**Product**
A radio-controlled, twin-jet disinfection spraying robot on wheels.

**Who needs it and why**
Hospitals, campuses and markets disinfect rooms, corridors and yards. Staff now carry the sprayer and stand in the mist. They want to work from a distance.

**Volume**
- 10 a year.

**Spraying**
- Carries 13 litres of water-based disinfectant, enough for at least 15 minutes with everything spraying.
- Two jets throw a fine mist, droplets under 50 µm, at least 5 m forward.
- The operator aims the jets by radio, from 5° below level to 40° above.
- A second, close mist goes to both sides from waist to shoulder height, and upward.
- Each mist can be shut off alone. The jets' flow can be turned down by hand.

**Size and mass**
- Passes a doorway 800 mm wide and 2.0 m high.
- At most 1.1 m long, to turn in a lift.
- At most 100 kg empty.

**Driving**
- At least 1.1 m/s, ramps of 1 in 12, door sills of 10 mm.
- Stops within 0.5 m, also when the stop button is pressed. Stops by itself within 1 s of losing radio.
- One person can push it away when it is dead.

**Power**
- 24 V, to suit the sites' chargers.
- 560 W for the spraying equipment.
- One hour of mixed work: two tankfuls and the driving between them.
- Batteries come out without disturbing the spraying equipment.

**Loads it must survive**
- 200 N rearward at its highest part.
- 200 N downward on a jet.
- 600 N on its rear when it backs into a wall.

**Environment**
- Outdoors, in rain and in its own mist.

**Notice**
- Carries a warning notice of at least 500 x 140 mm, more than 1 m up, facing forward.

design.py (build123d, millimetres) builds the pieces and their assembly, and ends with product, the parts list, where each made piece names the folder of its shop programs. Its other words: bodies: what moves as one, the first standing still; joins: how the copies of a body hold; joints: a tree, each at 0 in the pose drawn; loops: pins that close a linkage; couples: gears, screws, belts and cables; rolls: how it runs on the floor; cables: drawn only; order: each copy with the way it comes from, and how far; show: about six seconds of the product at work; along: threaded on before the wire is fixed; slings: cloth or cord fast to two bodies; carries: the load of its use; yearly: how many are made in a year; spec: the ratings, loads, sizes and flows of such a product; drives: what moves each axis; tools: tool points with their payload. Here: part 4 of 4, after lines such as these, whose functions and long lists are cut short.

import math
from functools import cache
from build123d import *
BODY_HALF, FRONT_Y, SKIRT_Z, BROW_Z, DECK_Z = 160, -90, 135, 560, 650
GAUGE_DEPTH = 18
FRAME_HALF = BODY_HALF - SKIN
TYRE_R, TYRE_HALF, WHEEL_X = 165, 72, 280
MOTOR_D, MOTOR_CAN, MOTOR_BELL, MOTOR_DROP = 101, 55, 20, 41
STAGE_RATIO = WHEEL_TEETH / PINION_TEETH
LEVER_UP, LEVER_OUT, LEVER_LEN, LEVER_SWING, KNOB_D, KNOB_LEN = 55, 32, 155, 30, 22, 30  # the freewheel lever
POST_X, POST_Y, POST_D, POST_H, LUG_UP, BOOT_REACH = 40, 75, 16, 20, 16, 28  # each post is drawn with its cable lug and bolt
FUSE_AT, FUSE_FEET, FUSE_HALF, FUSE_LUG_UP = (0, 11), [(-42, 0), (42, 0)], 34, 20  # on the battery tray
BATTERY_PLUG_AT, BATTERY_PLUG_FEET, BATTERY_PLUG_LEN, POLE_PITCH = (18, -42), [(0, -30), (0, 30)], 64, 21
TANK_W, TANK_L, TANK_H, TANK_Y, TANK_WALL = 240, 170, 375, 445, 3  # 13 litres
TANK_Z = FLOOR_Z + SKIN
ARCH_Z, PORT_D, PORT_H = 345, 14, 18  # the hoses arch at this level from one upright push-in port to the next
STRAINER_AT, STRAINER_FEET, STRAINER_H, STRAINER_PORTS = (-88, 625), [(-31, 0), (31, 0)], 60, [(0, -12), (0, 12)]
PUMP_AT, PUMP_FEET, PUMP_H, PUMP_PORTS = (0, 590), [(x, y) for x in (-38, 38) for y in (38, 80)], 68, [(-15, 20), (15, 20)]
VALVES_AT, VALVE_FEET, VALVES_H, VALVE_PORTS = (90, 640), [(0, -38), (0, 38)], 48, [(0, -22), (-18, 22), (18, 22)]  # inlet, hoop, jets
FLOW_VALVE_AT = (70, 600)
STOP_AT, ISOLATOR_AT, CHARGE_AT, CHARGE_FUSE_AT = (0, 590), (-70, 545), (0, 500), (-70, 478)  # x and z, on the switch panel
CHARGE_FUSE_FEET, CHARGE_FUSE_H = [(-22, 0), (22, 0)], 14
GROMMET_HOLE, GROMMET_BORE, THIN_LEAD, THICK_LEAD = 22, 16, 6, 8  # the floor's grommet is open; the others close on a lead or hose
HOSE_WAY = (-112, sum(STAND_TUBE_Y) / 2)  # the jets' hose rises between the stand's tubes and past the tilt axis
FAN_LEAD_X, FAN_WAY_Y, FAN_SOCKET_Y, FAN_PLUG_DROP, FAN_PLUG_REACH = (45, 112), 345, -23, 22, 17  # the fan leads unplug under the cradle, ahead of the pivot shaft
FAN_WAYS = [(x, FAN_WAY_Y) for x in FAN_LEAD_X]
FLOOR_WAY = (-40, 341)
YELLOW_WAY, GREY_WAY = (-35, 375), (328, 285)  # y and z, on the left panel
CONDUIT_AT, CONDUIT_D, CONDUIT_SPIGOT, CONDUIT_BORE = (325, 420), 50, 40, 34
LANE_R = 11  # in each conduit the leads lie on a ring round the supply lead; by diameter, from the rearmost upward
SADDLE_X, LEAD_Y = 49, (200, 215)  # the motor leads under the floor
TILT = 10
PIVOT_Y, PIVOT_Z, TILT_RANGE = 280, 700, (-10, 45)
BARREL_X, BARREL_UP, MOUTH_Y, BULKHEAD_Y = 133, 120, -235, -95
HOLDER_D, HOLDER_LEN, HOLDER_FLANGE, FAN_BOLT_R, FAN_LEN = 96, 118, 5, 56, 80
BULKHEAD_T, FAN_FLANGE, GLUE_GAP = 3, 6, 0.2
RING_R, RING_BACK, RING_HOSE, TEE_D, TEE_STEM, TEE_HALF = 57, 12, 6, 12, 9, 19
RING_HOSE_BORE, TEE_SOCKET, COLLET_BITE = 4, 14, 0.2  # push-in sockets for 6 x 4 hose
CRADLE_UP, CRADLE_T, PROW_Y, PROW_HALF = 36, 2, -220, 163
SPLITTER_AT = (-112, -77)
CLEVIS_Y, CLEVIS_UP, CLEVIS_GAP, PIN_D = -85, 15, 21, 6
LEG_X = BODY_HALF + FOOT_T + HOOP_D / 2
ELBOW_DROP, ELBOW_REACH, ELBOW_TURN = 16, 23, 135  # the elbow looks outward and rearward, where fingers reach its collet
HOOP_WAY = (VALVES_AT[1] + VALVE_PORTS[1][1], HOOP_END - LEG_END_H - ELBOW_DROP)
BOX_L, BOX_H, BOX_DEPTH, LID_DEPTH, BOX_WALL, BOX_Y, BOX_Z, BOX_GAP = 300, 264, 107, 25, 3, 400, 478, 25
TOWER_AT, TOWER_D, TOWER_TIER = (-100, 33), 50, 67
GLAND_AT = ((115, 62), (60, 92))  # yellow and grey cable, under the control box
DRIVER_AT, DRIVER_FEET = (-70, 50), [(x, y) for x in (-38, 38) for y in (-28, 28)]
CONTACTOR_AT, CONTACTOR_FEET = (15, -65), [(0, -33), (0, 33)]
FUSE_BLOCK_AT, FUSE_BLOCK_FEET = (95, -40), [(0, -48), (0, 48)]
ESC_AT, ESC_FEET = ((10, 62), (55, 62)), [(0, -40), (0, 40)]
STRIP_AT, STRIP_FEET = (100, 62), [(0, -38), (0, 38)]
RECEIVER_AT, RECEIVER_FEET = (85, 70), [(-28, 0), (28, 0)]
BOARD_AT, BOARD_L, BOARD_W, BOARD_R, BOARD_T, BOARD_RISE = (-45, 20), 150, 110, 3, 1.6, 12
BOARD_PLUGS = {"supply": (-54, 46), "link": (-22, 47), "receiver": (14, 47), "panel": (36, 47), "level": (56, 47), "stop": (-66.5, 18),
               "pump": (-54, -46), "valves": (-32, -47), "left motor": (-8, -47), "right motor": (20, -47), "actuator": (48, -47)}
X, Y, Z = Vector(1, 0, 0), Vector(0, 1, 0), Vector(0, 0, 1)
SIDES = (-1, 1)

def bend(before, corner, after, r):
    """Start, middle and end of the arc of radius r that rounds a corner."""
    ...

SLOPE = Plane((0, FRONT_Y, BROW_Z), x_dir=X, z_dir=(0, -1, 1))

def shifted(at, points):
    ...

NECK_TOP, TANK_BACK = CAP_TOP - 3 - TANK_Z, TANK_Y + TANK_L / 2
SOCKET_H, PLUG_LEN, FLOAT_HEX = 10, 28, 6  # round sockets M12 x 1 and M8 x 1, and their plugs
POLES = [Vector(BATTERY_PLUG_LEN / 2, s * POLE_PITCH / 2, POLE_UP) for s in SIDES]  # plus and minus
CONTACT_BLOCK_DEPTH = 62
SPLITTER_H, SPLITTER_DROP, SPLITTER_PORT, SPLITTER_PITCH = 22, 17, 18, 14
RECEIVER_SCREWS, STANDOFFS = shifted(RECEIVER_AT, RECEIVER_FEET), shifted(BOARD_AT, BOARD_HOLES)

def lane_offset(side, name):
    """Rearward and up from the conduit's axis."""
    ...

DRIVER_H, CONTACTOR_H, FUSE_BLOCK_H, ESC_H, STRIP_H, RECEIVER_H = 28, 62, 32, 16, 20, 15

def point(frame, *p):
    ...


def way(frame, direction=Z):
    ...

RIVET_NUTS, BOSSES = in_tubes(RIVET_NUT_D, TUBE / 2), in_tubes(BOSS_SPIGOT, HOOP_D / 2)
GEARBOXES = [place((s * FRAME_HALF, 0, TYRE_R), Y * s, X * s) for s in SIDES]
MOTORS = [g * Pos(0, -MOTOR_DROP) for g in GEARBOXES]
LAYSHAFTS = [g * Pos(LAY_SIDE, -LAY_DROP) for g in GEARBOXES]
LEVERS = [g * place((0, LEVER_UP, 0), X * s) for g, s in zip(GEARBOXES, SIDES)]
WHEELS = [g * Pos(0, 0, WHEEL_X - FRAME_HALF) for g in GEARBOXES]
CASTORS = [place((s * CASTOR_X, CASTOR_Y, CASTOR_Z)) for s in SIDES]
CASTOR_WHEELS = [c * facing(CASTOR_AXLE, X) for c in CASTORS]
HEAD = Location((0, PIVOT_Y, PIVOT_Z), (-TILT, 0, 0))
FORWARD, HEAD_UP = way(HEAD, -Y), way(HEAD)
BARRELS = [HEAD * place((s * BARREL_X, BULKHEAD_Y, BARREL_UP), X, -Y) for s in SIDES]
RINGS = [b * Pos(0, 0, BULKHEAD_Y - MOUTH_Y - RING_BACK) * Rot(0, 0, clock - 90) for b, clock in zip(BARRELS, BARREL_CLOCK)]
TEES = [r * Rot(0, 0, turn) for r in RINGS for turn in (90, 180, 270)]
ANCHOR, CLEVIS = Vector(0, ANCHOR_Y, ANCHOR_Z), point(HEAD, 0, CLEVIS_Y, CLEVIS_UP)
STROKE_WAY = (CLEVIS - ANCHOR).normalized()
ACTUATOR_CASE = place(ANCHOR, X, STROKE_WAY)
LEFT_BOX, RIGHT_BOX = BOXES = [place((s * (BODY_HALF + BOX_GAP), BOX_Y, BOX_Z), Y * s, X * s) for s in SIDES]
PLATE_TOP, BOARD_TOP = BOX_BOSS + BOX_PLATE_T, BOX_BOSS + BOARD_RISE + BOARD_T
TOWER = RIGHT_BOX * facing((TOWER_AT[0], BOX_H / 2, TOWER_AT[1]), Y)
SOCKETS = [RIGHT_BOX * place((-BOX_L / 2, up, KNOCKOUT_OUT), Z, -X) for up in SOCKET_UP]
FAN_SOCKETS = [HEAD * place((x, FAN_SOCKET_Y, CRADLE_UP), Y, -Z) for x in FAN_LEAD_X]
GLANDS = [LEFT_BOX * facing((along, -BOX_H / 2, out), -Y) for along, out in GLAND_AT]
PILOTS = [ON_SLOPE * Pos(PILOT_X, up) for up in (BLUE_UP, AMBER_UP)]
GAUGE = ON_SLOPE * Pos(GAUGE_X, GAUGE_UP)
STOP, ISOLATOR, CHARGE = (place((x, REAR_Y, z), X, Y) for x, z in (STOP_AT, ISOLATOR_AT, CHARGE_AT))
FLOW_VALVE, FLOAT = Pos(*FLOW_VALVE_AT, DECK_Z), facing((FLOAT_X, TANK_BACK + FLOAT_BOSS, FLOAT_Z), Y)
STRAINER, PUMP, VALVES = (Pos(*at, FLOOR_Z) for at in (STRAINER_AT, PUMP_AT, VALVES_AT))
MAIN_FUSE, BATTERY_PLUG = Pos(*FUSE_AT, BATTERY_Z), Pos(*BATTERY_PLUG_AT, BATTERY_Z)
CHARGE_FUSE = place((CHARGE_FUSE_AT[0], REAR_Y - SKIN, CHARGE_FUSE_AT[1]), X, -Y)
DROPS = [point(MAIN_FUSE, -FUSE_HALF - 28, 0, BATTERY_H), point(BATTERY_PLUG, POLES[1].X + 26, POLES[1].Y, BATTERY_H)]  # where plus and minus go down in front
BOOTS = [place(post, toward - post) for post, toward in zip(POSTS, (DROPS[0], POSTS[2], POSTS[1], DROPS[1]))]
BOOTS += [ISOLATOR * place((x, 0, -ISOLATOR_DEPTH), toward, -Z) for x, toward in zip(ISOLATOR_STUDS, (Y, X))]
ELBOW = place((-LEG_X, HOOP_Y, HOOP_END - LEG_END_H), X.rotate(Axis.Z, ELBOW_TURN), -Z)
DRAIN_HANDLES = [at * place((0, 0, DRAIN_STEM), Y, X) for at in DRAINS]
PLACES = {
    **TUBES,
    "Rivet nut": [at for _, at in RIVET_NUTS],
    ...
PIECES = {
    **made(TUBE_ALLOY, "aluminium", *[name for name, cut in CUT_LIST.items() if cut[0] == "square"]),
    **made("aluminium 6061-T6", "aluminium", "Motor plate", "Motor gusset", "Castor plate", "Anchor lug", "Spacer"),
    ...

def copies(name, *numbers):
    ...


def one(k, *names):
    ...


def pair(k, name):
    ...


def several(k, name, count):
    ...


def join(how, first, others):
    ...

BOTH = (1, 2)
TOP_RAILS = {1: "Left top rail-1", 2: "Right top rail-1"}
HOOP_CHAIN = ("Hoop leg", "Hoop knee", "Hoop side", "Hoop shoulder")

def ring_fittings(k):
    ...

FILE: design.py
def side_joins(k):
    """All welds are TIG."""
    fittings, hoop = ring_fittings(k), one(k, *HOOP_CHAIN) + ["Hoop top-1"]
    return [
        *join("weld", f"Lower rail-{k}", one(k, "Front post", "Rear post", "Motor plate") + pair(k, "Mid post") + ["Floor tube-2", "Beam-1", "Beam-2", "Castor plate-1"]),
        *join("weld", TOP_RAILS[k], one(k, "Strut", "Rear post") + pair(k, "Mid post") + copies("Cross tube", 1, 2, 3, 4)),
        *join("weld", f"Front post-{k}", [f"Strut-{k}", "Floor tube-1", "Cross tube-5", "Crossbar-1"]),
        *join("weld", f"Rear post-{k}", [f"Hoop rail-{k}", "Floor tube-3"]),
        *join("weld", f"Bumper arm-{k}", one(k, "Lower rail", "Rear post") + ["Bumper-1"]), [f"Tube plug-{k + 2}", "Bumper-1", "press"],
        [f"Mid post-{2 * k}", f"Hoop rail-{k}", "weld"], [f"Mid post-{2 * k - 1}", "Beam-3", "weld"],
        [f"Motor plate-{k}", "Motor tie-1", "weld"], [f"Anchor lug-{k}", "Beam-3", "weld"],
        *join("weld", f"Motor gusset-{k}", [f"Motor plate-{k}", "Floor tube-1"]),
        *join("weld", "Cradle-1", one(k, "Pivot lug", "Clevis lug", "Head web")), *join("weld", f"Head web-{k}", one(1, "Bulkhead", "Filter screen")),
        [f"Tube plug-{k}", "Crossbar-1", "press"], [f"Cable saddle-{k}", "Beam-1", "glue"],
        *[[a, b, "weld"] for a, b in zip(hoop, hoop[1:])],
        *join("weld", f"Hoop leg-{k}", one(k, "Leg end", "Hoop foot")),
        [f"Pivot bush-{k}", f"Pivot lug-{k}", "press"],
        *join("glue", f"Barrel holder-{k}", one(k, "Vane insert", "Barrel")),
        *join("glue", f"Barrel-{k}", fittings),
        *[j for n, hose in enumerate(several(k, "Ring hose", 4)) for j in join("press", hose, (fittings[n], fittings[(n + 1) % 4]))],  # a push-in collet grips each end
        *join("weld", f"Hoop side-{k}", pair(k, "Sign boss")),
        ["Floor-1", f"Tray guide-{k}", "weld"], *join("press", f"Battery-{k}", pair(k, "Terminal boot")),
    ]


CONTROL_NUTS, POWER_NUTS = copies("Plate nut")[:len(RECEIVER_SCREWS)], copies("Plate nut")[len(RECEIVER_SCREWS):]
JOINS = [
    *side_joins(1), *side_joins(2),
    *[[f"Rivet nut-{k}", host, "crimp"] for k, (host, _) in enumerate(RIVET_NUTS, 1)],
    *[[f"Nozzle boss-{k}", host, "weld"] for k, (host, _) in enumerate(BOSSES, 1)],
    *join("press", "Floor-1", copies("Floor nut") + copies("Tray nut")),
    *join("press", "Battery tray-1", copies("Clamp nut") + copies("Fuse stud", 1, 2, 3, 4)), ["Battery tray-1", "Battery stop-1", "weld"],
    *join("press", "Switch panel-1", copies("Fuse stud", 5, 6)), *join("press", "Isolator switch-1", copies("Terminal boot", 5, 6)), ["Contact block-1", "Stop switch-1", "clamp"],
    ["Left conduit seal-1", "Conduit-1", "glue"], ["Right conduit seal-1", "Conduit-2", "glue"],
    ["Deck seal-1", "Deck-1", "glue"], ["Battery pad-1", "Battery stop-1", "glue"], *join("glue", "Battery tray-1", copies("Battery pad", 2, 3, 4)),
    *join("press", "Cradle-1", copies("Cradle nut")),
    *join("press", "Control plate-1", copies("Standoff") + CONTROL_NUTS),
    *join("press", "Power plate-1", POWER_NUTS),
    *join("weld", "Cradle-1", one(1, "Prow rail", "Guard rail", "Bulkhead", "Nose", "Filter screen")),
    *join("weld", "Nose-1", one(1, "Nose cap", "Bulkhead")), ["Hood-1", "Intake grille-1", "weld"], ["Floor-1", "Tank tray-1", "weld"],
    ["Placard-1", "Front panel-1", "glue"], ["Strap pad-1", "Tank strap-1", "glue"], ["Cable saddle-3", "Lower rail-2", "glue"], ["Battery gauge-1", "Front panel-1", "snap"],
]


# ======================================================================== Order of assembly

def put(names, come=None, travel=0, **more):
    return {"put": [names] if isinstance(names, str) else names, **({"from": list(come), "travel": travel} if come is not None else {}), **more}


def drive(name, travel, *numbers):
    """Steps for screws, nuts and the like: each comes along its own axis."""
    steps = {}
    for k in numbers or range(1, len(PLACES[name]) + 1):
        steps.setdefault(tuple(round(v, 5) + 0 for v in way(PLACES[name][k - 1])), []).append(f"{name}-{k}")
    return [put(names, come, travel) for come, names in steps.items()]


def group(name, *steps):
    return {"group": name, "steps": list(steps)}


def side_frame(k):
    out = X * SIDES[k - 1]
    return group(f"side frame {k}", put(f"Lower rail-{k}"), put(f"Front post-{k}", -Y, 40), put(f"Rear post-{k}", Y, 40), put(pair(k, "Mid post"), out, 40),
                 put(f"Hoop rail-{k}", out, 40), put(TOP_RAILS[k], Z, 40), put(f"Strut-{k}", out, 40), put(f"Motor plate-{k}", -Z, 40))


def gearmotor(k):
    return (one(k, "Gear case", "Gear cover", "Freewheel lever", "Freewheel knob", "Motor stator", "Motor armature", "Motor end bell", "Motor brake", "Motor encoder", "Layshaft", "Axle", "Lip seal")
            + [c for shaft in ("Armature", "Axle") for which in ("inner", "outer") for c in pair(k, f"{shaft} bearing {which} ring")])


def barrel(k):
    places = [RINGS[k - 1], *TEES[3 * k - 3:3 * k]]
    return group(f"barrel {k}", put(f"Barrel-{k}"), *[put(name, way(at, X), 30) for name, at in zip(ring_fittings(k), places)],
                 *drive("Ring nozzle", 12, k, 3 * k, 3 * k + 1, 3 * k + 2), put(several(k, "Ring hose", 4), in_place="threaded"))  # each hose is flexed and pushed into two tees


def hoop_side(k):
    s = SIDES[k - 1]
    return [put(f"Hoop shoulder-{k}", X * s, 40), put(f"Hoop side-{k}", -Z, 40), put(f"Hoop knee-{k}", -Z, 40), put(f"Hoop leg-{k}", -Z, 40),
            put(f"Leg end-{k}", -Z, 20), put(f"Hoop foot-{k}", X * -s, 20)]


def wheel(k):
    out = X * SIDES[k - 1]
    return [put(f"Key-{k}", way(GEARBOXES[k - 1], X), 20), put(f"Hub-{k}", out, 60), put(f"End washer-{k}", out, 20), *drive("Axle bolt", 30, k),
            put(one(k, "Rim", "Tyre"), out, 150), *drive("Wheel bolt", 30, *range(4 * k - 3, 4 * k + 1))]


ORDER = [
    side_frame(1), side_frame(2),
    group("actuator beam", put("Beam-3"), put(copies("Anchor lug", *BOTH), -Y, 30)),
    put("@side frame 1"),
    put(copies("Cross tube") + copies("Floor tube") + copies("Beam", 1, 2) + ["Motor tie-1"], X, 40), put("@actuator beam", X, 40),
    put("@side frame 2", X, 60), put("Crossbar-1", X, 480), put("Castor plate-1", -Z, 40), put(copies("Motor gusset", *BOTH), -Y, 20),
    put(copies("Bumper arm"), -Z, 30), put("Bumper-1", Y, 30),
    *drive("Rivet nut", 16), *drive("Tube plug", 20), put(copies("Cable saddle", 1, 2), path=[[0, 0, -10], [0, -200, 0]]), put("Cable saddle-3", -Z, 10),
    *[put(one(k, "Castor top", "Castor fork", "Castor wheel"), -Z, 40) for k in BOTH], *drive("Castor bolt", 30),
    *[put(copies("Castor nut", *numbers), path=[[0, 0, -12], [s * 40, 0, 0]]) for s, numbers in zip(SIDES, ((1, 2, 5, 6), (3, 4, 7, 8)))],

    group("floor", put("Floor-1"), put(["Tank tray-1", *copies("Tray guide", *BOTH)], Z, 30), *drive("Floor nut", 10), *drive("Tray nut", 10), put("Floor grommet-1", Z, 15)),
    put("@floor", path=[[0, 0, 10], [0, -850, 0]]), put(copies("Floor screw"), path=[[0, 0, 45], [0, -850, 0]]),
    put(one(1, "Strainer", "Strainer bowl"), Z, 30), put(one(1, "Pump", "Solenoid valves"), Z, 30), *drive("Mounting screw", 16), *drive("Pump plug", 15), *drive("Lead plug", 15, 1),
    group("battery tray", put("Battery tray-1"), put("Battery stop-1", Z, 30), *drive("Clamp nut", 10), put(copies("Fuse stud", 1, 2, 3, 4), -Z, 16),
          put("Main fuse-1", Z, 20), put(one(1, "Battery socket", "Battery plug"), Z, 20), *drive("Fuse nut", 12, 1, 2, 3, 4), *drive("Battery pad", 10),
          put("Battery-2", Z, 40), put("Battery-1", Z, 40), put("Battery clamp-1", Z, 30), *drive("Clamp washer", 10), *drive("Clamp rod", 170), *drive("Dome nut", 12), *drive("Terminal boot", 25, 1, 2, 3, 4)),
    put("@battery tray", -Y, 430), put(copies("Tray screw"), path=[[0, 0, 75], [0, -120, 0]]),
    group("tank", put("Tank-1"), put("Float switch-1", Y, 65), *drive("Signal plug", 15, 1)), put("@tank", Z, 480), put(one(1, "Drain valve", "Drain handle"), -Z, 15),
    group("strap", put("Tank strap-1"), put("Strap pad-1", -Z, 20)), put("@strap", Z, 460), *drive("Strap screw", 16),
    put(one(1, "Actuator case", "Actuator rod"), Z, 220), put("Clevis pin-1", X, 40), put("Pin clip-1", Y, 15), put("Lead plug-2", path=[list(way(ACTUATOR_CASE, Y) * 65), [220, 0, 0]]),

    group("left panel", put("Left panel-1"), *drive("Grommet", 15, 1, 2), *drive("Lead grommet", 15, 1)),
    put("@left panel", -X, 160), put("Right panel-1", X, 160), *drive("Side screw", 20),
    put(gearmotor(1), -X, 120), put(gearmotor(2), X, 120), *drive("Motor bolt", 35), *drive("Motor nut", 16),
    group("deck", put("Deck-1"), put("Deck seal-1", -SLOPE.z_dir, 10), put(one(1, "Flow valve", "Flow knob"), -Z, 30), *drive("Panel nut", 25, 5), *drive("Grommet", 15, 3), *drive("Lead grommet", 15, 2, 3)),
    put("@deck", Z, 140), *drive("Deck screw", 20), put("Rod gaiter-1", STROKE_WAY, 100), put("Neck grommet-1", Z, 30), put("Filler cap-1", Z, 40), put("Head stand-1", Z, 40), *drive("Stand screw", 24),

    barrel(1), barrel(2),
    group("hood", put("Hood-1"), put("Intake grille-1", -FORWARD, 20), put("Air filter-1", FORWARD, 140)),
    group("head", put("Cradle-1"), *drive("Cradle nut", 8), put(copies("Pivot lug", *BOTH) + copies("Clevis lug", *BOTH), -HEAD_UP, 30), put(one(1, "Prow rail", "Guard rail"), -HEAD_UP, 30),
          put("Bulkhead-1", HEAD_UP, 30), put(copies("Head web", *BOTH), HEAD_UP, 30), put("Nose-1", FORWARD, 30), put("Nose cap-1", HEAD_UP, 30), put("Filter screen-1", -FORWARD, 30),
          put("Pivot bush-1", -X, 15), put("Pivot bush-2", X, 15), put("Hose splitter-1", -HEAD_UP, 30), *drive("Splitter screw", 35),
          put(one(1, "Fan socket", "Fan plug"), -HEAD_UP, 25), put(one(2, "Fan socket", "Fan plug"), path=[list(HEAD_UP * -18), list(FORWARD * -100)]), *drive("Panel nut", 18, 8, 9),
          *[put(one(k, "Fan housing", "Fan rotor"), HEAD_UP, 150) for k in BOTH], put(copies("Barrel holder", *BOTH), FORWARD, 40), *drive("Fan screw", 25), put(copies("Fan nut"), path=[list(FORWARD * -90), list(HEAD_UP * 150)]),
          put(copies("Vane insert", *BOTH), FORWARD, 130), put("@barrel 1", FORWARD, 70), put("@barrel 2", FORWARD, 70), put("@hood", -FORWARD, 160), *drive("Hood screw", 16)),
    put("@head", HEAD_UP, 80), put("Pivot shaft-1", X, 200), put(copies("Shaft clip", *BOTH), Y, 20), put("Clevis pin-2", path=[[36, 0, 0], [0, 25, 0]]), put("Pin clip-2", Y, 15),

    group("hoop", put("Hoop top-1"), *hoop_side(1), *hoop_side(2), *drive("Nozzle boss", 12), *drive("Sign boss", 20),
          *drive("Hoop nozzle", 12), put("Hoop elbow-1", -Z, 15), put(one(2, "Drain valve", "Drain handle"), -Z, 15), put("Sign-1", -Y, 20), *drive("Sign screw", 16)),
    put("@hoop", Z, 220), *drive("Hoop screw", 24),

    group("control plate", put("Control plate-1"), put(copies("Standoff") + CONTROL_NUTS, X, 20), put(one(1, "Control board", "Radio receiver"), -X, 20), *drive("Board screw", 14), *drive("Receiver screw", 16)),
    group("power plate", put("Power plate-1"), put(POWER_NUTS, -X, 8), put(one(1, "Motor driver", "Contactor", "Fuse block", "Terminal strip") + copies("Fan controller", *BOTH), X, 30), *drive("Power screw", 16)),
    *[group(f"conduit {k}", put(f"Conduit-{k}"), *drive("Conduit gasket", 12, 2 * k - 1, 2 * k)) for k in BOTH], put("@conduit 1", -X, 20), put("@conduit 2", X, 20),
    *drive("Spacer stud", 20), *drive("Spacer", 20),
    put("Control box-1", -X, 40), put("@control plate", -X, 120), put("Power box-1", X, 40), put("@power plate", X, 120), *drive("Box screw", 130),
    *drive("Gland", 20), *drive("Gland nut", 8),
    *[put(one(1, f"{hand} motor socket", f"{hand} motor plug"), -Y, 30) for hand in ("Left", "Right")], *drive("Socket nut", 18),
    put(one(1, "Tower base", "Green tower lamp", "Red tower lamp", "Tower cap"), Z, 30), put("Breather-1", -Z, 20), *drive("Panel nut", 18, 6, 7),
    put(one(1, "Left conduit seal", "Right conduit seal"), in_place="poured"),
    put("Box lid-1", -X, 30), put("Box lid-2", X, 30), *drive("Lid screw", 40),

    group("switch panel", put("Switch panel-1"), put(copies("Fuse stud", 5, 6), Y, 16), put("Charge fuse-1", -Y, 20), *drive("Fuse nut", 12, 5, 6),
          put(one(1, "Stop switch", "Emergency stop button"), Y, 40), put("Charge socket-1", Y, 40), *drive("Panel nut", 35, 3, 4), put("Contact block-1", -Y, 25),
          put(one(1, "Isolator switch", "Isolator key"), -Y, 45), *drive("Isolator screw", 20), *drive("Isolator nut", 16), *drive("Terminal boot", 25, 5, 6)),
    put("@switch panel", Y, 90), put("Rear panel-1", Y, 20), *drive("Rear screw", 20),
    group("front panel", put("Front panel-1"), put("Placard-1", -Y, 10), put(one(1, "Blue pilot lamp", "Amber pilot lamp", "Battery gauge"), SLOPE.z_dir, 50), *drive("Panel nut", 45, 1, 2),
          *drive("Signal plug", 15, 2)),
    put("@front panel", path=[[0, -12, -12], [0, -130, 0]]), *drive("Front screw", 20),  # its slope slips up under the deck's lip
    *wheel(1), *wheel(2),
]


# ======================================================================== Motion

def hinge(name, on, at, axis, **more):
    return {"name": name, "type": "hinge", "on": on, "moves": name, "at": list(at), "axis": list(axis), **more}


def actuator_length(tilt):
    return (point(Location(HEAD.position, (-tilt, 0, 0)), 0, CLEVIS_Y, CLEVIS_UP) - ANCHOR).length


HANDS = {1: "left", 2: "right"}
BODIES = {
    "frame": [],
    "head tilt": (one(1, "Cradle", "Prow rail", "Guard rail", "Bulkhead", "Nose", "Nose cap", "Hood", "Intake grille", "Air filter", "Hose splitter", "Splitter screw", "Filter screen")
                  + [c for k in BOTH for c in one(k, "Pivot lug", "Pivot bush", "Clevis lug", "Head web", "Fan housing", "Fan socket", "Fan plug", "Barrel holder", "Vane insert", "Barrel")
                     + ring_fittings(k) + several(k, "Ring hose", 4)]
                  + copies("Cradle nut") + copies("Hood screw") + copies("Fan screw") + copies("Fan nut") + copies("Ring nozzle") + copies("Panel nut", 8, 9) + ["Clevis pin-2", "Pin clip-2"]),
    "actuator case": ["Actuator case-1", "Lead plug-2", "Rod gaiter-1"],
    "actuator rod": ["Actuator rod-1"],
    "stop button": ["Emergency stop button-1"],
    "isolator": ["Isolator key-1"],
    "flow knob": ["Flow knob-1"],
    "drain": ["Drain handle-1"],
    "hoop flush": ["Drain handle-2"],
}
JOINTS = [
    hinge("head tilt", "frame", HEAD.position, -X, range=[t - TILT for t in TILT_RANGE]),
    hinge("actuator case", "frame", ANCHOR, X, range=[-8, 2]),
    {"name": "actuator rod", "type": "slide", "on": "actuator case", "moves": "actuator rod", "at": list(CLEVIS), "axis": list(STROKE_WAY),
     "range": [round(actuator_length(t) - actuator_length(TILT), 1) for t in TILT_RANGE]},  # its limit switches lie under two degrees of tilt beyond each end
    {"name": "stop button", "type": "slide", "on": "frame", "moves": "stop button", "at": list(STOP.position), "axis": list(-Y), "range": [0, 4], "holds_by": ["Emergency stop button-1", "Stop switch-1"]},
    hinge("isolator", "frame", ISOLATOR.position, Y, range=[0, 90], holds_by=["Isolator key-1", "Isolator switch-1"]),
    hinge("flow knob", "frame", FLOW_VALVE.position, Z, range=[-1440, 0], holds_by=["Flow knob-1", "Flow valve-1"]),
    *[hinge(name, "frame", at.position, way(at), range=[0, 90], holds_by=one(k, "Drain handle", "Drain valve")) for k, name, at in zip(BOTH, ("drain", "hoop flush"), DRAIN_HANDLES)],
]
# Going down, the board limits it to 0.43 A, a third of its force: 110 N at the guard rail, and 150 N with the head's weight.
COUPLES, DRIVES = [], [{"joint": "actuator rod", "by": ["Actuator case-1", "Actuator rod-1"], "rated": 500, "peak": 750, "speed": 20, "brake": True}]
for k, hand in HANDS.items():
    BODIES |= {
        f"{hand} wheel": one(k, "Axle", "Key", "Hub", "End washer", "Axle bolt", "Rim", "Tyre") + several(k, "Wheel bolt", 4) + pair(k, "Axle bearing inner ring"),
        f"{hand} layshaft": [f"Layshaft-{k}"],
        f"{hand} armature": [f"Motor armature-{k}", *pair(k, "Armature bearing inner ring")],
        f"{hand} castor swivel": [f"Castor fork-{k}"],
        f"{hand} castor wheel": [f"Castor wheel-{k}"],
        f"{hand} fan": [f"Fan rotor-{k}"],
        f"{hand} freewheel": one(k, "Freewheel lever", "Freewheel knob"),
    }
    JOINTS += [
        hinge(f"{hand} wheel", "frame", WHEELS[k - 1].position, X),
        hinge(f"{hand} layshaft", "frame", LAYSHAFTS[k - 1].position, X),
        hinge(f"{hand} armature", "frame", MOTORS[k - 1].position, X),
        hinge(f"{hand} castor swivel", "frame", CASTORS[k - 1].position, Z),
        hinge(f"{hand} castor wheel", f"{hand} castor swivel", CASTOR_WHEELS[k - 1].position, X),
        hinge(f"{hand} fan", "head tilt", BARRELS[k - 1].position, FORWARD),
        hinge(f"{hand} freewheel", "frame", LEVERS[k - 1].position, X, range=[0, LEVER_SWING], holds_by=one(k, "Freewheel lever", "Gear case")),
    ]
    COUPLES += [
        {"follows": f"{hand} layshaft", "drive": f"{hand} wheel", "ratio": -STAGE_RATIO, "between": one(k, "Layshaft", "Axle"), "unit": True},
        {"follows": f"{hand} armature", "drive": f"{hand} layshaft", "ratio": -STAGE_RATIO, "between": one(k, "Motor armature", "Layshaft"), "unit": True},
    ]
    DRIVES += [  # the armatures count as 74 kg more: the controller ramps to 0.15 g, the brakes give 0.35 g (0.25 m from full speed), and the robot would pitch at 0.6
        {"joint": f"{hand} wheel", "by": one(k, "Motor stator", "Motor armature"), "rated": 24, "peak": 50, "speed": 450, "brake": True},
        {"joint": f"{hand} fan", "by": one(k, "Fan housing", "Fan rotor"), "rated": 0.11, "peak": 0.2, "speed": 108000},
    ]


# ======================================================================== Cables and hoses

def cable(d, colour, *corners, loop_to=()):
    """A run through corners, each rounded to four diameters where there is room. A corner on a moving body is (body, point).
    loop_to: body, point and direction at the far end of a free loop."""
    on = [c[0] if isinstance(c[0], str) else "frame" for c in [tuple(c) for c in corners]]
    at = [Vector(c[1] if body != "frame" else c) for c, body in zip(corners, on)]
    runs = [b - a for a, b in zip(at, at[1:])]
    turns = [0, *[math.tan(math.radians(a.get_angle(b)) / 2) for a, b in zip(runs, runs[1:])], 0]
    through = [[on[0], at[0], runs[0]]]
    for k in range(1, len(at) - 1):
        r = min(4 * d, *[(runs[j].length - 0.5) / (turns[j] + turns[j + 1]) for j in (k - 1, k)])
        start, _, end = bend(*at[k - 1:k + 2], r)
        through += [[on[k], start, runs[k - 1]], [on[k], end, runs[k]]]
    through += [[on[-1], at[-1], runs[-1]]] + [loop_to] * bool(loop_to)
    return {"d": d, "finish": f"{colour} rubber", "through": [[body, [round(v, 2) for v in p], [round(v, 3) for v in t.normalized()]] for body, p, t in through]}


def in_head(*points):
    return [("head tilt", point(HEAD, *p)) for p in points]


def rising(box, at, z, high):
    """From a terminal in a box, outward to the level on which the cable runs."""
    return [point(box, *at, z), point(box, *at, high)]


def terminal(unit_at, offset, top, high):
    return rising(RIGHT_BOX, shifted(unit_at, [offset])[0], PLATE_TOP + top, high)


def plug(name, high):
    return rising(LEFT_BOX, shifted(BOARD_AT, [BOARD_PLUGS[name]])[0], BOARD_TOP, high)


def lane(side, name, high, inner):
    """Through a conduit, from the level high in its box to x = inner in the body. The supply lead has no name, and lies on the axis."""
    y, z = shifted(CONDUIT_AT, [lane_offset(side, name) if name else (0, 0)])[0]
    return [Vector(side * (BODY_HALF + BOX_GAP + high), y, z), Vector(inner, y, z)]


def link(d, colour, a, b):
    return cable(d, colour, *a, *b[::-1])


def on_post(k, up=LUG_UP):
    return point(BOOTS[k], POST_D / 2, 0, up)


def at_level(p, z):
    return Vector(p.X, p.Y, z)


def plug_end(name, k, beyond):
    """Toward a round plug from a corner on its axis."""
    return [point(PLACES[name][k - 1], 0, 0, PLUG_LEN + z) for z in (beyond, 0)]


def port(unit, at, high, z=ARCH_Z):
    """From an upright push-in port to the level z."""
    mouth = point(unit, *at, high + PORT_H)
    return [mouth, at_level(mouth, z)]


PAST_TANK, UNDER_FLOOR, BELL_X, LEAD_Z = TANK_W / 2 + 7, 176, FRAME_HALF - MOTOR_CAN - MOTOR_BELL, TYRE_R - 5
OVER_TRAY, OVER_BEAM, BEHIND_TANK, FLOW_Z = 432, 488, TANK_BACK + 35, DECK_Z - 24
SPLIT_X, SPLIT_Y, SPLIT_Z = *SPLITTER_AT, CRADLE_UP - SPLITTER_DROP
FAN_BOX_Y, FAN_BOX_UP = BULKHEAD_Y + BULKHEAD_T + 56, BARREL_UP - 55
FUSE_ENDS = [point(MAIN_FUSE, s * (FUSE_HALF - 4), 0, FUSE_LUG_UP) for s in SIDES]
TRAY_POLES = [point(BATTERY_PLUG, p) for p in POLES]
LOOM_POLES = [p - X * (2 * BATTERY_PLUG_LEN - 12) for p in TRAY_POLES]


def feed(k):
    """From a corner at the splitter's level into the socket of a feed cross, in the head's frame."""
    ring_in_head = HEAD.inverse() * RINGS[k - 1]
    return [point(ring_in_head, r, 0, 0) for r in ((SPLIT_Z - BARREL_UP) / way(ring_in_head, X).Z, RING_R + TEE_HALF - TEE_SOCKET)]


def to_wet_bay(name, high):
    """From the board, through the left conduit and past the tank."""
    start, inside = lane(-1, name, high, -PAST_TANK)
    return [*plug(name, high), start, inside, Vector(inside.X, BEHIND_TANK, inside.Z + 7 * (name == "stop"))]


def motor_leads(k, y):
    """Red and black, from a plug on the power box, down beside the body and under the floor."""
    s, end = SIDES[k - 1], point(SOCKETS[k - 1], 0, 0, 36)
    return [cable(3.5, colour, end + X * o, end + X * o - Y * (45 - 15 * k), (190 + o, y, 300), (178 + o, y, UNDER_FLOOR + o), (s * 58, y, UNDER_FLOOR + o),
                  (s * 58, 66, UNDER_FLOOR + o), (s * 58, 0, LEAD_Z + o), (s * BELL_X, 0, LEAD_Z + o)) for colour, o in (("red", 2), ("black", -2))]


def brake_lead(k, high):
    s, x, name = SIDES[k - 1], FLOOR_WAY[0] + 3 * SIDES[k - 1], f"{HANDS[k]} motor"
    return cable(5, "black", *plug(name, high), *lane(-1, name, high, x), (x, FLOOR_WAY[1], 365), (x, FLOOR_WAY[1], UNDER_FLOOR + 8), (s * 40, 130, UNDER_FLOOR + 8),
                 (s * 40, 50, UNDER_FLOOR + 8), (s * 40, 0, TYRE_R - MOTOR_DROP), (s * (BELL_X - 10), 0, TYRE_R - MOTOR_DROP))


def fan_leads(k, colour, *in_hood):
    """Up through the deck and in a free loop to its plug; from the socket on, the three cores lie side by side."""
    (x, y), high, socket = FAN_WAYS[k - 1], 60 + 9 * k, FAN_SOCKETS[k - 1]
    return [cable(THICK_LEAD, colour, *terminal(ESC_AT[k - 1], (0, 26), ESC_H, high), *lane(1, f"{HANDS[k]} fan", high, x), (x, y, 560), (x, y, DECK_Z + 5),
                  loop_to=["head tilt", point(socket, FAN_PLUG_REACH, 0, FAN_PLUG_DROP), FORWARD]),
            cable(3, "black", ("head tilt", point(socket, 0, 0, -14)), *in_head((x, FAN_SOCKET_Y, FAN_BOX_UP), *in_hood, (SIDES[k - 1] * FAN_LEAD_X[1], FAN_BOX_Y, FAN_BOX_UP)))]


# Supply rails
#   24 V battery, 100 A fuse: two 12 V 35 Ah in series > main fuse > battery plug > isolator > contactor, on 16 mm2. Isolator's battery stud > 10 A charge fuse > charge socket.
#   24 V drives, 47 A rated and 92 A peak: contactor > fuse block > 50 A breaker > motor driver (2 x 13 A rated, 2 x 27 A for seconds); 20 A fuses > fan controllers (2 x 10.5 A, 2 x 19 A peak).
#   24 V control, 7.5 A: contactor's input > terminal strip > control board. 5 V, 0.5 A: the board's converter, for its controller, the receiver, encoders, potentiometer and float switch.
#   24 V behind the stop button, 5.2 A: contactor coil, both brakes, pump and solenoid valves, each switched on its low side by the board, and the tilt bridge. Opening it cuts all drives.
# Loads and inputs
#   Wheel motors: motor driver > coded round plugs > motors, red and black 2.5 mm2 all the way. Brakes and encoders: one six-core lead each from the board.
#   Fans: a controller each, fed on 2.5 mm2 > 3 x 1.5 mm2 through the deck > plugs under the cradle. Tilt actuator and its potentiometer: the board's bridge, five cores, with a plug.
#   Pump, solenoid valves and float switch: a lead each from the board, with a plug. A low level stops the pump and flashes the tower's red lamp.
#   Driver and fan signals, contactor coil and signal tower: grey link to the terminal strip. Pilot lamps and gauge: yellow lead, with a plug.
CABLES = [
    cable(8, "black", on_post(1), on_post(2)),
    cable(8, "red", on_post(0), DROPS[0] + Z * LUG_UP, at_level(DROPS[0], FUSE_ENDS[0].Z), FUSE_ENDS[0]),
    cable(8, "red", FUSE_ENDS[1], FUSE_ENDS[1] + X * 50, TRAY_POLES[0] + X * 30, TRAY_POLES[0]),
    cable(8, "black", on_post(3), DROPS[1] + Z * LUG_UP, at_level(DROPS[1], TRAY_POLES[1].Z), TRAY_POLES[1]),
    cable(8, "red", LOOM_POLES[0], LOOM_POLES[0] - X * 26, at_level(LOOM_POLES[0] - X * 26, OVER_TRAY), (-PAST_TANK, 60, OVER_TRAY), (-PAST_TANK, 230, OVER_BEAM), (-PAST_TANK, BEHIND_TANK, OVER_BEAM),
          at_level(on_post(4), OVER_BEAM), on_post(4)),
    cable(8, "black", LOOM_POLES[1], LOOM_POLES[1] - X * 26, at_level(LOOM_POLES[1] - X * 26, OVER_TRAY), (20, CONDUIT_AT[0] - LANE_R, OVER_TRAY), *lane(1, "minus", 118, 90)[::-1],
          *terminal(FUSE_BLOCK_AT, (0, -32), FUSE_BLOCK_H, 118)[::-1]),
    cable(8, "red", *terminal(CONTACTOR_AT, (-13, 0), CONTACTOR_H, 106), *lane(1, "plus", 106, PAST_TANK), (PAST_TANK, 400, CONDUIT_AT[1]), (PAST_TANK, BEHIND_TANK, 520), on_post(5) + X * 60, on_post(5)),
    cable(3, "red", on_post(4, LUG_UP - 4.5), at_level(on_post(4, LUG_UP - 4.5), CHARGE_FUSE_AT[1]), point(CHARGE_FUSE, -10, 0, CHARGE_FUSE_H)),
    cable(3, "red", *rising(CHARGE_FUSE, (10, 0), CHARGE_FUSE_H, 48), point(CHARGE, -4, 0, -50), point(CHARGE, -4, 0, -28)),
    cable(3, "black", *terminal(FUSE_BLOCK_AT, (-5, -32), FUSE_BLOCK_H, 58), point(RIGHT_BOX, 15, -112, 58), *lane(1, "charge", 58, PAST_TANK), (PAST_TANK, BEHIND_TANK, 410), point(CHARGE, 4, 0, -110), point(CHARGE, 4, 0, -28)),

    link(8, "red", terminal(CONTACTOR_AT, (13, 0), CONTACTOR_H, 106), terminal(FUSE_BLOCK_AT, (0, 32), FUSE_BLOCK_H, 106)),
    link(5, "red", terminal(FUSE_BLOCK_AT, (-11, 14), FUSE_BLOCK_H, 90), terminal(DRIVER_AT, (24, -14), DRIVER_H, 90)),
    link(5, "black", terminal(FUSE_BLOCK_AT, (-11, -14), FUSE_BLOCK_H, 82), terminal(DRIVER_AT, (24, -23), DRIVER_H, 82)),
    *[link(3.5, colour, terminal(FUSE_BLOCK_AT, way_out, FUSE_BLOCK_H, high), terminal(ESC_AT[k], (x, -26), ESC_H, high))
      for k, colour, way_out, x, high in ((0, "red", (-11, 0), -5, 64), (0, "black", (6, -14), 5, 69), (1, "red", (11, 14), -5, 64), (1, "black", (15, -14), 5, 74))],
    *[cable(3.5, colour, *terminal(DRIVER_AT, (-24, y + 2 * o), DRIVER_H, high + o), point(at, o, 0, -50), point(at, o, 0, -18))
      for at, y, high in zip(SOCKETS, (-20, -4), (64, 80)) for colour, o in (("red", 2), ("black", -2))],
    *motor_leads(1, LEAD_Y[0]), *motor_leads(2, LEAD_Y[1]),
    *fan_leads(1, "black", (-FAN_LEAD_X[1], FAN_SOCKET_Y + 14, FAN_BOX_UP)), *fan_leads(2, "yellow"),
    link(3, "red", terminal(STRIP_AT, (-5, -26), STRIP_H, 92), terminal(CONTACTOR_AT, (-13, 5), CONTACTOR_H, 92)),
    link(3, "black", terminal(STRIP_AT, (5, -26), STRIP_H, 60), terminal(FUSE_BLOCK_AT, (5, -32), FUSE_BLOCK_H, 60)),
    link(4, "grey", terminal(STRIP_AT, (-5, -16), STRIP_H, 82), terminal(CONTACTOR_AT, (0, 18), CONTACTOR_H - 12, 82)),
    link(3, "grey", terminal(STRIP_AT, (-5, -6), STRIP_H, 56), terminal(DRIVER_AT, (24, 6), DRIVER_H, 56)),
    *[link(3, "grey", terminal(STRIP_AT, (-5, y), STRIP_H, 48), terminal(at, (0, y), ESC_H, 48)) for at, y in zip(ESC_AT, (4, 14))],
    cable(4, "grey", *terminal(STRIP_AT, (0, 26), STRIP_H, 82), point(RIGHT_BOX, TOWER_AT[0], 96, 82), point(RIGHT_BOX, TOWER_AT[0], 96, TOWER_AT[1]), point(TOWER, 0, 0, -14)),
    cable(5, "black", *plug("supply", 105), lane(-1, None, 105, 0)[0], lane(1, None, 98, 0)[0], *terminal(STRIP_AT, (5, -14), STRIP_H, 98)[::-1]),
    cable(THIN_LEAD, "grey", *plug("link", GLAND_AT[1][1]), point(GLANDS[1], 0, 0, -60), point(GLANDS[1], 0, 0, BOX_Z - BOX_H / 2 - GREY_WAY[1]), (-200, *GREY_WAY), (115, *GREY_WAY),
          *lane(1, "link", 112, 115)[::-1], *terminal(STRIP_AT, (5, 6), STRIP_H, 112)[::-1]),
    cable(THIN_LEAD, "yellow", *plug("panel", GLAND_AT[0][1]), point(LEFT_BOX, GLAND_AT[0][0], 30, GLAND_AT[0][1]), point(GLANDS[0], 0, 0, 110), (-225, 215, 262), (-186, *YELLOW_WAY), (-131, *YELLOW_WAY),
          (-131, 0, 540), *plug_end("Signal plug", 2, 26)),
    *[cable(3, "black", *[point(GAUGE, 0, o, z) for z in (-GAUGE_DEPTH, -56)], point(at, 0, 0, -56), point(at, 0, 0, -40)) for at, o in zip(PILOTS, (15, -15))],
    link(3, "black", plug("receiver", 50), rising(LEFT_BOX, RECEIVER_AT, PLATE_TOP + RECEIVER_H, 50)),
    brake_lead(1, 56), brake_lead(2, 50),
    cable(5, "black", *plug("actuator", 70), *lane(-1, "actuator", 70, -20), (-20, 305, 500), *[("actuator case", p) for p in plug_end("Lead plug", 2, 36)]),
    cable(5, "black", *to_wet_bay("pump", 78), *plug_end("Pump plug", 1, 65)),
    cable(5, "black", *to_wet_bay("valves", 86), *plug_end("Lead plug", 1, 70)),
    cable(4, "grey", *to_wet_bay("level", 43), at_level(plug_end("Signal plug", 1, 15)[0], 435), *plug_end("Signal plug", 1, 15)),
    cable(5, "black", *to_wet_bay("stop", 98), point(STOP, 0, 0, -110), point(STOP, 0, 0, -CONTACT_BLOCK_DEPTH)),

    # Hoses: tank > strainer > pump > solenoid valves > hoop on 8 x 5; solenoid valves > flow valve > splitter > nozzle rings on 6 x 4. Each end is a push-in joint.
    cable(8, "black", (STRAINER_AT[0], TANK_BACK + PORT_H, ARCH_Z), *port(STRAINER, STRAINER_PORTS[0], STRAINER_H)[::-1]),
    link(8, "black", port(STRAINER, STRAINER_PORTS[1], STRAINER_H), port(PUMP, PUMP_PORTS[0], PUMP_H)),
    link(8, "black", port(PUMP, PUMP_PORTS[1], PUMP_H), port(VALVES, VALVE_PORTS[0], VALVES_H)),
    cable(THICK_LEAD, "black", *port(VALVES, VALVE_PORTS[1], VALVES_H, HOOP_WAY[1]), (-LEG_X - 24, *HOOP_WAY), point(ELBOW, ELBOW_REACH + 11, 0, ELBOW_DROP), point(ELBOW, ELBOW_REACH - 18, 0, ELBOW_DROP)),
    cable(6, "black", *port(VALVES, VALVE_PORTS[2], VALVES_H, 520), (FLOW_VALVE_AT[0], 680, 565), (FLOW_VALVE_AT[0], 680, FLOW_Z), (FLOW_VALVE_AT[0], FLOW_VALVE_AT[1] + 26, FLOW_Z)),
    cable(THIN_LEAD, "black", (FLOW_VALVE_AT[0], FLOW_VALVE_AT[1] - 26, FLOW_Z), (FLOW_VALVE_AT[0], 345, 612), (FLOW_VALVE_AT[0], HOSE_WAY[1], 595), (*HOSE_WAY, 595), (*HOSE_WAY, DECK_Z + 15),
          *in_head((SPLIT_X, 0, SPLIT_Z), (SPLIT_X, SPLIT_Y + SPLITTER_PORT, SPLIT_Z))),
    cable(RING_HOSE, "black", *in_head((SPLIT_X - SPLITTER_PITCH / 2, SPLIT_Y - SPLITTER_PORT, SPLIT_Z), (SPLIT_X - SPLITTER_PITCH / 2, -135, SPLIT_Z), *feed(1))),
    cable(RING_HOSE, "black", *in_head((SPLIT_X + SPLITTER_PITCH / 2, SPLIT_Y - SPLITTER_PORT, SPLIT_Z), (SPLIT_X + SPLITTER_PITCH / 2, -125, SPLIT_Z), (feed(2)[0].X, -125, SPLIT_Z), *feed(2))),
]

FLOWS = [
    {"of": "water", "bar": 6, "in": list(point(ELBOW, ELBOW_REACH - 1, 0, ELBOW_DROP)), "out": list(point(PLACES["Hoop nozzle"][0], 0, 0, 6))},
    *[{"of": "air", "in": list(point(b, 0, 28, -FAN_LEN)), "out": list(point(b, 0, 0, BULKHEAD_Y - MOUTH_Y - 1))} for b in BARRELS],
]
DIP, RISE = (math.trunc(end) for end in JOINTS[2]["range"])

product = {
    "name": "Radio-controlled disinfection spraying mobile robot",
    "yearly": 10,
    "pieces": PIECES,
    "bodies": BODIES,
    "joins": JOINS,
    "joints": JOINTS,
    "loops": [{"between": ["actuator rod", "head tilt"], "at": list(CLEVIS), "axis": list(X)}],
    "slings": [["Rod gaiter-1", "frame", "actuator case"]],
    "couples": COUPLES,
    "drives": DRIVES,
    "tools": [{"on": "Tank-1", "at": [0, TANK_Y, TANK_Z + TANK_H / 2], "payload_kg": 13}],
    "rolls": {"along": list(-Y), "wheels": [[f"{hand} {which}", f"{tyre}-{k}"] for which, tyre in (("wheel", "Tyre"), ("castor wheel", "Castor wheel")) for k, hand in HANDS.items()]},
    "carries": [{"on": ["Tank-1"], "newtons": 130}],
    "cables": CABLES,
    "order": ORDER,
    "show": [
        {"move": {"roll": 500, "left fan": 720, "right fan": 720}, "seconds": 1.5},
        {"move": {"actuator rod": RISE, "left fan": 1800, "right fan": 1800}, "light": True, "seconds": 1.5},
        {"move": {"roll": 900, "actuator rod": DIP, "left fan": 3240, "right fan": 3240}, "seconds": 2},
        {"move": {"roll": 1100, "actuator rod": 0, "left fan": 3960, "right fan": 3960}, "seconds": 1},
    ],
    "spec": {"grams": 80000, "size": [704, 945, 1562], "volts": 24, "watts": 560, "run_hours": 1, "use": "outdoor", "flows": FLOWS,
             "loads": [{"on": "Hoop top-1", "newtons": 200, "way": list(Y)}, {"on": "Barrel holder-1", "newtons": 200, "way": list(-Z)},
                       {"on": "Bumper-1", "newtons": 600, "way": list(-Y)}]},
}
